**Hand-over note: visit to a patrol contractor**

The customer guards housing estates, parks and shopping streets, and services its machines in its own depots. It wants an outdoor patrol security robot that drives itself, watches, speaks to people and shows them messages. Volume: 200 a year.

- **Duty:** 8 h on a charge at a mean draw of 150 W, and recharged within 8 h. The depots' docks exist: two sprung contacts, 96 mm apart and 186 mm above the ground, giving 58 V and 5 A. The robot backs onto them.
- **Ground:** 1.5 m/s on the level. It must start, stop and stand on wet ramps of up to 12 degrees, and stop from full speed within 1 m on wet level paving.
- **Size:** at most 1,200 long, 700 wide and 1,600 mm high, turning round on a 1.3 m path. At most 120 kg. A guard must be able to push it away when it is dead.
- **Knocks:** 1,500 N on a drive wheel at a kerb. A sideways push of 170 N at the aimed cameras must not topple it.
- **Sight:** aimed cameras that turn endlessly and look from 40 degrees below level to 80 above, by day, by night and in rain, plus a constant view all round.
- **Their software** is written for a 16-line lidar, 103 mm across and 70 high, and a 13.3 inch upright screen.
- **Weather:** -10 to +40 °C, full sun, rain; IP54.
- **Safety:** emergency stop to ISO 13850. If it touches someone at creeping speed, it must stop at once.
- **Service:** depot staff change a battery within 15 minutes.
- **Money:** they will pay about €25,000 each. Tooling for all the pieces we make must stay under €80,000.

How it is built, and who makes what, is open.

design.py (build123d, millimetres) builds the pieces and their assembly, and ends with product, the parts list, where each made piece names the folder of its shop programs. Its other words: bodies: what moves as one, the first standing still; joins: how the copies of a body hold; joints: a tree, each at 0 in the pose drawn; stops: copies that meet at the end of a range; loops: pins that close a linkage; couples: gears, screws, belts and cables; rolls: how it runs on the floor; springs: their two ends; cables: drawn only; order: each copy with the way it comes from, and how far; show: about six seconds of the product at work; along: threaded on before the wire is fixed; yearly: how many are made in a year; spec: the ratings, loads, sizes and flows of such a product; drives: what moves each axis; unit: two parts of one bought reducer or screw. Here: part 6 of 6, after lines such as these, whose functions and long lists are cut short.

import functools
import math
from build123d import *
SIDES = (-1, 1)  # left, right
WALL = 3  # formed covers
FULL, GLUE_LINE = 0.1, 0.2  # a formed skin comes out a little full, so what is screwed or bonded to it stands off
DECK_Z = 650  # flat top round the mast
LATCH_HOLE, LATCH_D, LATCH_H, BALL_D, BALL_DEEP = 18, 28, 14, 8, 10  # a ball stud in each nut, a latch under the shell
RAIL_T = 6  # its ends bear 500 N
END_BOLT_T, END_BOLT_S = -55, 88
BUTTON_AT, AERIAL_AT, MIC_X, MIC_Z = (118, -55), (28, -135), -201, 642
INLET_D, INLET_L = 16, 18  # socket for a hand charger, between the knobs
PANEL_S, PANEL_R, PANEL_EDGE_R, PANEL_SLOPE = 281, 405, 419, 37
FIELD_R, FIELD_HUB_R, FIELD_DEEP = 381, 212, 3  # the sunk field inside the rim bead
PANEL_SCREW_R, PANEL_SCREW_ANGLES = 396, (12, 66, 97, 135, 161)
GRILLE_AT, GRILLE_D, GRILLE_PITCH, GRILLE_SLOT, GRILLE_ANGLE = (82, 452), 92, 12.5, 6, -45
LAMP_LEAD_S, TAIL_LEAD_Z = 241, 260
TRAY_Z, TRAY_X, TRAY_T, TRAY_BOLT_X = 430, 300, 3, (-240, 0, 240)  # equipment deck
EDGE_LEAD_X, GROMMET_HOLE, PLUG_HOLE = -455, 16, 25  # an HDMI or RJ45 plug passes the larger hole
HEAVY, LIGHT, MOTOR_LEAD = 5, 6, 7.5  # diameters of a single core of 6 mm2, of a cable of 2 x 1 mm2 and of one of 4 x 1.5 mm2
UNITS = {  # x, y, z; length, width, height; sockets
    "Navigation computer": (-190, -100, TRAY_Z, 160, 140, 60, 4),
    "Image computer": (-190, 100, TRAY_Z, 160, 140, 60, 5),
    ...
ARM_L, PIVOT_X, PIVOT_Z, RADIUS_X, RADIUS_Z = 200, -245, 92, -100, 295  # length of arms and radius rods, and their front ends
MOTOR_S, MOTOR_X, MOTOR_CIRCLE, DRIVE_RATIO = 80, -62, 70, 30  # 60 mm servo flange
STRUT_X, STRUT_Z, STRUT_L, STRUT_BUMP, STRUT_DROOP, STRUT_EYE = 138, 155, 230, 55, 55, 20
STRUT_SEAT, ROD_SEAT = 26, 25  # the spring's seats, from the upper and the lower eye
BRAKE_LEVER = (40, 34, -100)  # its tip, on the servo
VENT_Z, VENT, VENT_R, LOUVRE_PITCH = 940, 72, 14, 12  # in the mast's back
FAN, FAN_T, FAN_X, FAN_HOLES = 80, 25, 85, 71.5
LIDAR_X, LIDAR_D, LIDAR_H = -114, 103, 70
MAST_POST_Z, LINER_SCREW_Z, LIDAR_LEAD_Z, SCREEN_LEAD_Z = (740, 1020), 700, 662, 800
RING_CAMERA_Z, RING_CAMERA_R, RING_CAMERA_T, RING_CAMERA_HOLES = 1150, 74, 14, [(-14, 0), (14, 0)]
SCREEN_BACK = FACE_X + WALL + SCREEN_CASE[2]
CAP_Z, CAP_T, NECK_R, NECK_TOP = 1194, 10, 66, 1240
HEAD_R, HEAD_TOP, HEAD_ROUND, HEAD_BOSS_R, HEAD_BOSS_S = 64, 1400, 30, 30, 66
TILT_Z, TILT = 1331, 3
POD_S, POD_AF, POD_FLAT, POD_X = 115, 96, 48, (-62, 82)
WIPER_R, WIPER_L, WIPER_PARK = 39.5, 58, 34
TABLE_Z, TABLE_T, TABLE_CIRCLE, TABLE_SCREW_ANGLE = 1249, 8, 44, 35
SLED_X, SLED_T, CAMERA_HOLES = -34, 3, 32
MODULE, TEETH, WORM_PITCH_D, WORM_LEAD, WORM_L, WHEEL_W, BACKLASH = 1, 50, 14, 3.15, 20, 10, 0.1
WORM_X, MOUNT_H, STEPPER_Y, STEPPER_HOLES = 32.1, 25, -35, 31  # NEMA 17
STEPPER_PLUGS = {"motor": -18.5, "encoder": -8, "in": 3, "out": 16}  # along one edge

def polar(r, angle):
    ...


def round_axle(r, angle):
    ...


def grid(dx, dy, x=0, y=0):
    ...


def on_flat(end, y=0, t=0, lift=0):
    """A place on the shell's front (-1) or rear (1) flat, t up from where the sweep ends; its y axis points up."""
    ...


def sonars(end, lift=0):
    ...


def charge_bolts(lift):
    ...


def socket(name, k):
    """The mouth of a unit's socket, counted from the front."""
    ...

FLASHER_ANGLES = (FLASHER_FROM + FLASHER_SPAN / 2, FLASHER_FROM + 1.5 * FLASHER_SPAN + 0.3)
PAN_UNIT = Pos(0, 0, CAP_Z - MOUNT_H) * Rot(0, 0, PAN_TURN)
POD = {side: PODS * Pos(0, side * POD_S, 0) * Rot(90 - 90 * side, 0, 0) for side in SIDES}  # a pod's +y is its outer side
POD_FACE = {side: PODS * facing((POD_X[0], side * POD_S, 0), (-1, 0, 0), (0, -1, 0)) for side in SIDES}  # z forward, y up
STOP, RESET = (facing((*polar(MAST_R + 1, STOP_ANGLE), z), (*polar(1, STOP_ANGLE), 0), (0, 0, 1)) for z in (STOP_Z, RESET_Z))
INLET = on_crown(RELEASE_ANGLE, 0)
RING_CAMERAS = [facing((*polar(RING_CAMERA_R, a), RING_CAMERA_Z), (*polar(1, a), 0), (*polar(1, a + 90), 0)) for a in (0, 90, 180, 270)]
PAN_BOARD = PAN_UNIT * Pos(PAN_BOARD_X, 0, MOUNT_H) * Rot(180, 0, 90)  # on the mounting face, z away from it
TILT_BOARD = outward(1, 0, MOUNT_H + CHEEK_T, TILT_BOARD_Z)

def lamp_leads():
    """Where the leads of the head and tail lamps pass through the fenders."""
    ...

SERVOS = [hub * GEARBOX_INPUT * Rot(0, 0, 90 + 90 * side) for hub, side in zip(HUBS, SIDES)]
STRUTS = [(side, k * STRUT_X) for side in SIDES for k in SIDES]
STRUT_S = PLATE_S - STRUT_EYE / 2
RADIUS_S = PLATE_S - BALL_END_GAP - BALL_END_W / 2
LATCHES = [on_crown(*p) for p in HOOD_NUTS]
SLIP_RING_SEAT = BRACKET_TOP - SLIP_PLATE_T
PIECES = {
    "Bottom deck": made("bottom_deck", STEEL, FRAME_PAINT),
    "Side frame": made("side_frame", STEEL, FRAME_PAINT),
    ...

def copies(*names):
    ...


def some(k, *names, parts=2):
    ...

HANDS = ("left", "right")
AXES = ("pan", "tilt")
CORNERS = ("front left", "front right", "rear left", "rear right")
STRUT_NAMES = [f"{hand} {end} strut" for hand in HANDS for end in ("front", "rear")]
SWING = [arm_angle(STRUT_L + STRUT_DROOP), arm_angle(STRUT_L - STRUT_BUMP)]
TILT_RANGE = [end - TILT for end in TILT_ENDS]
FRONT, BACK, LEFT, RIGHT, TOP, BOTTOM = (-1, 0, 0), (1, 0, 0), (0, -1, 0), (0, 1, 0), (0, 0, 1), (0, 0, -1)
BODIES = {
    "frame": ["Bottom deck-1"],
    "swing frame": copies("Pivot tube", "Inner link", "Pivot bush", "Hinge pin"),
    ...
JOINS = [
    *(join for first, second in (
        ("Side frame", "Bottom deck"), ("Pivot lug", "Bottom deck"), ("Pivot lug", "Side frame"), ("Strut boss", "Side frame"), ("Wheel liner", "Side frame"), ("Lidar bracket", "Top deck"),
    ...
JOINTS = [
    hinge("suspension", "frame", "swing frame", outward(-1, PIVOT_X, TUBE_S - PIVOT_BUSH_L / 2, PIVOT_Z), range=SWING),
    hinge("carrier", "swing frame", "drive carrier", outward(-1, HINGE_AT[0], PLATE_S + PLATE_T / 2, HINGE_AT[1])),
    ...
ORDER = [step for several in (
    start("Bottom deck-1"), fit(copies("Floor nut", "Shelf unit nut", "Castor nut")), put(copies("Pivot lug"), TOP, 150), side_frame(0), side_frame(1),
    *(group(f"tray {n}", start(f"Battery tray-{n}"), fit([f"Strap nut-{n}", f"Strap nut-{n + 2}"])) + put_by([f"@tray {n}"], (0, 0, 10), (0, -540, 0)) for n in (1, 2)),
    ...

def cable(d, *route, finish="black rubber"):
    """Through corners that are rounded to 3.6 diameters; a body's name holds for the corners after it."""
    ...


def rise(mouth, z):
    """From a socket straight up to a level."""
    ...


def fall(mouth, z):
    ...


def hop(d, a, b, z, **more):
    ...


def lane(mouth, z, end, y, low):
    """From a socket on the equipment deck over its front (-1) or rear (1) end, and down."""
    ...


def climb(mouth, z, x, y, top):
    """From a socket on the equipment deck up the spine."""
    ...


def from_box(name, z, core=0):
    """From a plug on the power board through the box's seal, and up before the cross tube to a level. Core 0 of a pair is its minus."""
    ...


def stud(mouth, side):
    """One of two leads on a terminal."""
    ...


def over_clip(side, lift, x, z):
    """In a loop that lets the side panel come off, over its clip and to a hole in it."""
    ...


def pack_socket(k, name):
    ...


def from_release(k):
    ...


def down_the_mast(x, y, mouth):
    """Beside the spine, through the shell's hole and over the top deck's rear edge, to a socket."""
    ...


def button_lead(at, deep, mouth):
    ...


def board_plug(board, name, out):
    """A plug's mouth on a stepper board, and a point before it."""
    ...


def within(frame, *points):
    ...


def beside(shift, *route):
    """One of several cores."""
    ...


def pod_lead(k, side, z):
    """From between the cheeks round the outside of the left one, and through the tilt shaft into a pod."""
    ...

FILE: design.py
LANE_X, WAY_Z, SLIP_TOP, SLIP_FOOT = TRAY_X + 18, TABLE_Z + TABLE_T + 10, CAP_Z - MOUNT_H + SLIP_RING_SEAT + 13, CAP_Z - MOUNT_H + SLIP_RING_SEAT - 26
(NAV, IMAGE, SWITCH, ROUTER, SONAR, LAMPS, RAIL_24, RAIL_12, MOTION, AUDIO, LEFT_DRIVER, RIGHT_DRIVER, LEFT_RESISTOR, RIGHT_RESISTOR,
 CONTACTOR, SECOND_CONTACTOR, PRECHARGE, CHARGER, RELAY) = (functools.partial(socket, name) for name in UNITS)
DRIVERS = (LEFT_DRIVER, RIGHT_DRIVER)
OVER_PACKS = 335
MINUS, PLUS = POLES = ("black rubber", "red rubber")

# 51.2 V, 2 x 30 A: both packs, each with its own fuse and main switch -> power board in its sealed box, fused 30 A (drives) and 7.5 A (each converter, charger).
# The power button works both packs' main switches through the managers' leads, so that all is dead when it is off.
# Every lead behind a 40 A or 30 A fuse is a single core of 6 mm2, good for 50 A (at 40 A a pair loses 9 W/m); behind 7.5 A it is 2 x 1 mm2, and to the motors 4 x 1.5 mm2.
# Charging, 58 V 5 A: strips -> two-pole charge relay -> fuse and diode on the power board. The relay's coil lies across the strips, so the dock itself closes it, and its voltage wakes
# flat or switched-off packs. Below 5 degrees each pack's manager lets it feed the pack's heater first, and charges after that. A hand charger's socket joins behind the relay. The diode keeps strips, coil and socket dead at other times; the relay's signal contact tells the motion controller.
# 51.2 V drives, 20 A rated: power board -> contactor -> second contactor -> each servo driver -> its motor (power), encoder, brake and brake resistor (a cable each).
# Precharge: the first contactor closes on 22 ohm across the second, 2.3 A; the second follows after 0.5 s, when the drivers' 2 mF are within 3 V of the packs.
# Each driver's chopper puts its 10 ohm across the link at 60 V, 360 W, so that the 155 J of a stop from 1.7 m/s have somewhere to go when a contactor or a full pack opens.
# 24 V, 10 A: converter -> both computers, amplifier, safety relay, motion controller, fan. 12 V, 10 A: converter -> switch, router, sonar controller, lamp driver, monitor, lidar.
# The safety relay switches both contactors, both drivers' safe torque off, both brakes and the 24 V of pan, tilt and wiper. It reads each contactor's mirror contact, and allows no reset
# while one has stuck; it reads the wheels' speed through the drivers' leads, and reports to the motion controller.
# Stop button: the wheels brake at 2.6 m/s2, which keeps the rear castors down. At standstill, or after 1 s at the latest, all five drives are cut and the brakes set,
# until it is released and the reset button is pressed. The computers and cameras stay on.
# Safety edge: the drives are cut and the brakes set at once; while the edge stays pressed, the relay allows reverse only, at 0.1 m/s, which is also the docking speed.
# It slows to 0.25 m/s within 1.5 m of what lidar or sonars see, and to 0.1 m/s within 0.5 m; the safety relay watches both limits.
# From 0.1 m/s: 5 to switch the edge, 5 in 50 ms for relay and brakes, and 2 of braking on a wet road make 12, of the 16 that the edge can crush.
# The left knob lifts both brakes by Bowden cables, without power, while it is held out, so that the robot can be pushed; its switch keeps the contactors open. Let go, it springs back and sets the brakes. The right knob opens the hood's latches.
# CAN: motion controller -> left -> right servo driver, and with the safety relay's 24 V, fused 2 A, -> pan board -> slip ring -> tilt board; both ends are terminated. RS485: motion controller -> both battery managers.
# Each stepper board drives its stepper and reads its encoder; the tilt board also runs the wiper, counts its Hall pulses and turns it back short of the pegs.
# Five cores reach the wiper: two for its motor, and 3.3 V, ground and signal for its sensor. At start-up it creeps to the parking peg at 40 % duty, 0.05 N m, until the pulses cease.
# The pod cameras take Ethernet with power from the slip ring, and the left one feeds the illuminator. The head's leads have 200 of slack in the spine, and unplug when it is lifted.
# Ethernet: switch -> computers, router, motion controller, lidar, slip ring, and with power -> ring cameras. Image computer -> monitor, microphone, amplifier -> loudspeakers.
# Lamp driver -> four corner lamps and four flashers. Sonar controller -> eight sensors. Router -> aerial.
CABLES = [
    *(cable(HEAVY, *from_box(name, 352, core), *fall(stud(pack_socket(k, "power"), SIDES[core]), 352), finish=colour)
      for k, name in enumerate(("front battery", "rear battery")) for core, colour in enumerate(POLES)),
    cable(HEAVY, *from_box("drives", 312, 1), *fall(CONTACTOR(0), 312), finish=PLUS),
    hop(HEAVY, CONTACTOR(3), stud(SECOND_CONTACTOR(3), 1), 250, finish=PLUS),
    *(hop(HEAVY, stud(SECOND_CONTACTOR(3 * k), -1), PRECHARGE(k), 250, finish=PLUS) for k in range(2)),
    hop(HEAVY, stud(SECOND_CONTACTOR(0), 1), stud(RIGHT_DRIVER(4), 1), 318, finish=PLUS),
    cable(HEAVY, *from_box("drives", 306, 0), *fall(stud(RIGHT_DRIVER(3), 1), 306), finish=MINUS),
    *(hop(HEAVY, stud(RIGHT_DRIVER(3 + core), -1), LEFT_DRIVER(3 + core), 165, finish=colour) for core, colour in enumerate(POLES)),
    *(hop(LIGHT, driver(5), resistor(0), 150, finish="orange rubber") for driver, resistor in zip(DRIVERS, (LEFT_RESISTOR, RIGHT_RESISTOR))),
    *(cable(LIGHT, *lane(rail(7), 500, 1, y, 366), *from_box(name, 366)[::-1], finish="orange rubber") for rail, y, name in ((RAIL_24, -110, "24 V"), (RAIL_12, 110, "12 V"))),
    cable(LIGHT, *from_box("charger", 312), *fall(stud(CHARGER(0), -1), 312), finish="orange rubber"),
    cable(LIGHT, *within(INLET, (0, 0, -INLET_L), (0, 0, -48)), (406, 0, 285), *fall(stud(CHARGER(0), 1), 285), finish="orange rubber"),
    *(cable(3.5, *within(at, (0, 0, 0), (0, 0, -20), (0, 82, -20)), *fall(stud(CHARGER(3), side), 266 + 2 * side), finish=colour) for at, side, colour in zip(charge_bolts(-12)[1:3], SIDES, POLES)),
    *(hop(3.5, stud(CHARGER(3), side), stud(CHARGER(1), side), 225, finish=colour) for side, colour in zip(SIDES, POLES)),  # the relay's coil
    *(cable(4, *lane(MOTION(7 + k), 492, 1, -40 - 6 * k, 376 + 5 * k), *fall(mouth, 376 + 5 * k)) for k, mouth in enumerate((pack_socket(0, "manager"), pack_socket(1, "manager"), CHARGER(2)))),
    *(cable(d, *rise(driver(6 + n), 324 + 8 * n), (seat.position.X, seat.position.Y, 324 + 8 * n), "drive carrier", seat * Pos(12, 0, 0), seat)
      for driver, servo in zip(DRIVERS, SERVOS) for n, (d, z) in enumerate(((MOTOR_LEAD, -74), (4, -109), (5, -134))) for seat in [servo * Pos(40, 0, z)]),
    cable(4, *lane(MOTION(0), 514, 1, -20, 344), *fall(LEFT_DRIVER(0), 344)),
    hop(4, LEFT_DRIVER(1), RIGHT_DRIVER(1), 165),
    *(cable(5, *lane(RELAY(6 + k), 496 + 6 * k, 1, 8 * k, 356), *fall(driver(2), 356)) for k, driver in enumerate(DRIVERS)),  # safe torque off, brake supply and speed
    *(cable(3.5, *lane(RELAY(8 + k), 492 + 4 * k, 1, 34 - 5 * k, 326), *fall(mouth, 326))  # coil and mirror contact of each contactor
      for k, mouth in enumerate(unit(n) for unit in (CONTACTOR, SECOND_CONTACTOR) for n in (1, 2))),
    hop(4, RAIL_24(6), RELAY(3), 500), hop(4, MOTION(6), RELAY(4), 488),
    cable(4, *button_lead(STOP, 47, RELAY(1))), cable(3, *button_lead(RESET, 26, RELAY(2))),
    cable(4, on_flat(-1, 0, END_BOLT_T, WALL + RAIL_T), (EDGE_LEAD_X, 0, 137), (EDGE_LEAD_X, 0, 230), (-380, 0, 356), *lane(RELAY(0), 510, -1, 0, 356)[::-1]),
    cable(3, *from_release(0), *lane(RELAY(5), 492, 1, -8, 350)[::-1]),
    *(cable(4, *from_release(0), (tip.position.X, tip.position.Y, 320), "drive carrier", tip * Pos(12, 0, 0), tip) for servo in SERVOS for tip in [servo * Pos(*BRAKE_LEVER)]),
    *(cable(3, *from_release(1), (-LANE_X, 0.85 * at.position.Y, 346), *[(-LANE_X, 0.85 * at.position.Y, 506)] * (at.position.Z > TRAY_Z), *within(at, (0, 0, -40), (0, 0, -WALL - GLUE_LINE - LATCH_H))) for at in LATCHES),
    cable(3, (*BUTTON_AT, DECK_Z - 26), (*BUTTON_AT, 540), *fall(MOTION(10), 540)),
    cable(3, (FAN_X - 12, 0, VENT_Z - FAN / 2), (FAN_X - 12, 0, VENT_Z - 70), (38, -20, VENT_Z - 120), *down_the_mast(38, -20, RAIL_24(5))),
    *(hop(4, RAIL_24(k), load, z) for k, (load, z) in enumerate(((NAV(3), 518), (IMAGE(4), 522), (AUDIO(3), 488), (MOTION(3), 486)))),
    *(hop(3.5, RAIL_12(k), load, z) for k, (load, z) in enumerate(((ROUTER(2), 486), (LAMPS(9), 490), (SONAR(9), 494), (SWITCH(11), 498)))),
    *(hop(4, SWITCH(k), load, z) for k, load, z in ((0, NAV(2), 514), (1, IMAGE(3), 526), (2, ROUTER(0), 502), (10, MOTION(1), 490))),
    hop(3, SONAR(8), MOTION(2), 478), hop(3, LAMPS(8), MOTION(4), 482), hop(3, IMAGE(2), AUDIO(2), 530),
    cable(3, (*AERIAL_AT, DECK_Z - 14), (*AERIAL_AT, 562), *fall(ROUTER(1), 562)),
    cable(2.5, (MIC_X + 8, 0, MIC_Z), (-152, 0, MIC_Z), (-152, 0, 612), (-172, 0, 612), (-172, 0, 540), *fall(IMAGE(0), 540)),
    *(cable(3, *rise(AUDIO(k), 508), (GRILLE_AT[0], side * 165, 508), (GRILLE_AT[0], side * 165, 465), (GRILLE_AT[0], side * (PANEL_S - FIELD_DEEP - WALL - 47), 465)) for k, side in enumerate(SIDES)),
    *(cable(3, *lane(SONAR(2 + 2 * end + k), 506 + 3 * k, end, 0.75 * at.position.Y, OVER_PACKS), (end * 385, 0.75 * at.position.Y, OVER_PACKS), *within(at, (0, 0, -25), (0, 0, 0))) for end in SIDES for k, at in enumerate(sonars(end, WALL * (end < 0) - 20))),
    *(cable(3, *lane(LAMPS(k), 506 + 3 * k, end, side * 145, OVER_PACKS), (end * LANE_X, side * LAMP_LEAD_S, OVER_PACKS), *within(at, (0, 0, -50), (0, 0, 0)))
      for k, ((end, side), at) in enumerate(zip(((int(e), int(s)) for e, s in grid(2, 2)), lamp_leads()))),
    *(cable(3, *lane(LAMPS(4 + 2 * k + n), 500 + 3 * n, 1, side * (155 + 6 * n), OVER_PACKS - 8 + 16 * n), (LANE_X, side * 225, OVER_PACKS - 8 + 16 * n), *over_clip(side, 3 * n - 1.5, x, z))
      for k, side in enumerate(SIDES) for n, (x, z) in enumerate(round_axle(PANEL_SCREW_R, a) for a in FLASHER_ANGLES)),
    *(cable(d, *climb(mouth, z, -11, y, LIDAR_LEAD_Z), (LIDAR_X + LIDAR_D / 2, y, LIDAR_LEAD_Z)) for d, mouth, z, y in ((5, SWITCH(3), 534, -1.6), (3, RAIL_12(5), 544, 2.6))),
    *(cable(d, *climb(mouth, z, -4, y, SCREEN_LEAD_Z), (SCREEN_BACK + 4, y, SCREEN_LEAD_Z)) for d, mouth, z, y in ((5, IMAGE(1), 546, 3), (4, RAIL_12(4), 538, -3))),
    *(cable(3.5, *climb(SWITCH(4 + k), 542 + 4 * k, *polar(15.5, 90 * k + 45), RING_CAMERA_Z - 13), *within(at, (0, -13, -30), (0, -13, -4))) for k, at in enumerate(RING_CAMERAS)),
    *(cable(3.5, *climb(SWITCH(8 + k), 558 + 4 * k, 4, 3 * side, SLIP_FOOT)) for k, side in enumerate(SIDES)),
    cable(3, *board_plug(PAN_BOARD, "in", 13), *within(PAN_UNIT, (-94, -24, 6), (-48, -34, 6), (-44, -30, -56)), (0, -11, SLIP_FOOT - 7), *climb(MOTION(5), 554, 0, -11, 1000)[:-1][::-1]),
    cable(2.2, *board_plug(PAN_BOARD, "out", 9), *within(PAN_UNIT, (-90, -33, 9), (-56, -40, 9), (-40, -40, -60)), (-4, 0, SLIP_FOOT - 11), (-4, 0, SLIP_FOOT)),
    cable(2.2, *board_plug(PAN_BOARD, "motor", 9), *within(PAN_UNIT, (-90, 34, 9), (-50, 40, 9), (-44, 20, -2), (-44, -50, -2), (-16, -64, 0), (WORM_X - 26, -64, 0))),
    cable(2.2, *board_plug(PAN_BOARD, "encoder", 13), *within(PAN_UNIT, (-94, 38, 14), (-26, 44, 17), (-26, 13, 17))),
    cable(2.2, "head", (-3, 0, SLIP_TOP), (-3, 0, WAY_Z), (STEPPER_PLUGS["in"], 18, WAY_Z), *board_plug(TILT_BOARD, "in", 10)[::-1]),
    cable(2.2, "head", *board_plug(TILT_BOARD, "motor", 10), (-12, 18, WAY_Z), (-12, 0, WAY_Z), (WORM_X - 26, 0, WAY_Z)),
    cable(2.2, "head", *board_plug(TILT_BOARD, "encoder", 10), (STEPPER_PLUGS["encoder"], 12, WAY_Z), (-26, -17, 1295), (-26, -17, TILT_Z - 13)),
    *(cable(2.2, "head", (3 * k, -2 + 4 * k, SLIP_TOP), (3 * k, -2 + 4 * k, WAY_Z), *pod_lead(k, side, 2 * side), *within(POD[side], (62, -23, 2), (62, 0, 0), (SLED_X + SLED_T / 2 + 69.6, 0, 0))) for k, side in enumerate(SIDES)),
    *(cable(1.2, "pods", *within(POD_FACE[-1], (side, 27, 2), (side, 27, -76.3), (side, 19, -76.3)), finish=colour) for side, colour in zip(SIDES, ("black rubber", "red rubber"))),
    *(cable(0.8, "head", *beside(0.55 * k, *board_plug(TILT_BOARD, "out", 10), (12, 30, WAY_Z), (-3, 24, WAY_Z), *pod_lead(-1, 1, 0),
                                 *within(POD[1], (0, -23, -30), (-12, 0, -WIPER_R), (POD_X[0] + 26, 0, -WIPER_R))), finish=colour) for k, colour in enumerate(("blue rubber", "white rubber", MINUS, "yellow rubber", PLUS), -2)),
]

product = {
    "name": "Outdoor patrol robot",
    "yearly": 200,
    "pieces": PIECES,
    "bodies": BODIES,
    "joins": JOINS,
    "joints": JOINTS,
    "stops": [{"joint": "suspension", "at": end, "between": [f"Strut rod-{n}", f"Strut body-{n}"]} for n in range(1, 5) for end in SWING]
    + [{"joint": "tilt", "at": end, "between": ["Tilt stop-1", peg]} for end, peg in zip(TILT_RANGE, copies("Tilt stop peg"))]
    + [{"joint": "wiper", "at": end, "between": copies("Wiper hub", "Wiper bezel")} for end in (0, 180 - 2 * WIPER_PARK)],
    "loops": [{"between": [f"{hand} radius rod", "drive carrier"], "at": [RADIUS_X + ARM_L, side * RADIUS_S, RADIUS_Z], "axis": [0, -1, 0]} for hand, side in zip(HANDS, SIDES)]
    + [{"between": [f"{name} rod", "drive carrier"], "at": [x, side * STRUT_S, STRUT_Z], "axis": [0, -1, 0]} for name, (side, x) in zip(STRUT_NAMES, STRUTS)],
    "springs": [{"copy": f"Strut spring-{k + 1}", "from": [name, [x, side * STRUT_S, STRUT_Z + STRUT_L - STRUT_SEAT]], "to": [f"{name} rod", [x, side * STRUT_S, STRUT_Z + ROD_SEAT]]}
                for k, (name, (side, x)) in enumerate(zip(STRUT_NAMES, STRUTS))],
    "couples": [{"follows": f"{hand} rotor", "drive": f"{hand} drive", "ratio": -side * DRIVE_RATIO, "between": some(k, "Gearbox input", "Gearbox output"), "unit": True} for k, (hand, side) in enumerate(zip(HANDS, SIDES))]
    + [{"follows": f"{axis} worm", "drive": axis, "ratio": sense * TEETH, "between": some(k, "Worm", "Worm wheel")} for k, (axis, sense) in enumerate(zip(AXES, SIDES))],
    "drives": [{"joint": f"{hand} drive", "by": some(k, "Servo stator", "Servo rotor"), "rated": 34, "peak": 60, "speed": 600, "brake": True} for k, hand in enumerate(HANDS)]
    + [{"joint": axis, "by": some(k, "Stepper case", "Stepper rotor"), "rated": 3, "peak": 4.5, "speed": speed} for k, (axis, speed) in enumerate(zip(AXES, (60, 40)))]
    + [{"joint": "wiper", "by": copies("Wiper motor", "Wiper shaft"), "rated": 0.05, "peak": 0.12, "speed": 200}],
    "rolls": {"along": FRONT, "wheels": [[f"{hand} drive", f"Tyre-{k + 1}"] for k, hand in enumerate(HANDS)] + [[f"{corner} castor", f"Castor wheel-{k + 1}"] for k, corner in enumerate(CORNERS)]},
    "cables": CABLES,
    "order": ORDER,
    "show": [
        {"move": {"roll": 700}, "seconds": 1.5},
        {"move": {"pan": 70, "tilt": -20}, "seconds": 1.2},
        {"move": {"pan": -60, "tilt": 50}, "seconds": 2},
        {"move": {"pan": 0, "tilt": 0, "wiper": 180 - 2 * WIPER_PARK}, "seconds": 1.2},
        {"move": {"roll": 1200, "wiper": 0}, "seconds": 1.1},
    ],
    # 150 W is the mean on patrol. IP54 holds for the head and the cased units; body and mast shed rain and splash, and the body is open underneath for its wheels
    # The fan draws about 35 m3/h from there over the equipment deck and the monitor, and out at the mast's back: with 220 W of losses and sun the air inside rises about 13 K.
    "spec": {"size": [1039, 600, HEAD_TOP], "grams": 95000, "volts": 51.2, "watts": 150, "run_hours": 8, "ip": 54,
             "loads": [{"on": "Tyre-1", "newtons": 1500, "way": TOP}, {"on": "Pod tube-1", "newtons": 170, "way": [0, 1, 0]}, {"joint": "left drive", "newton_metres": 60}]},
}
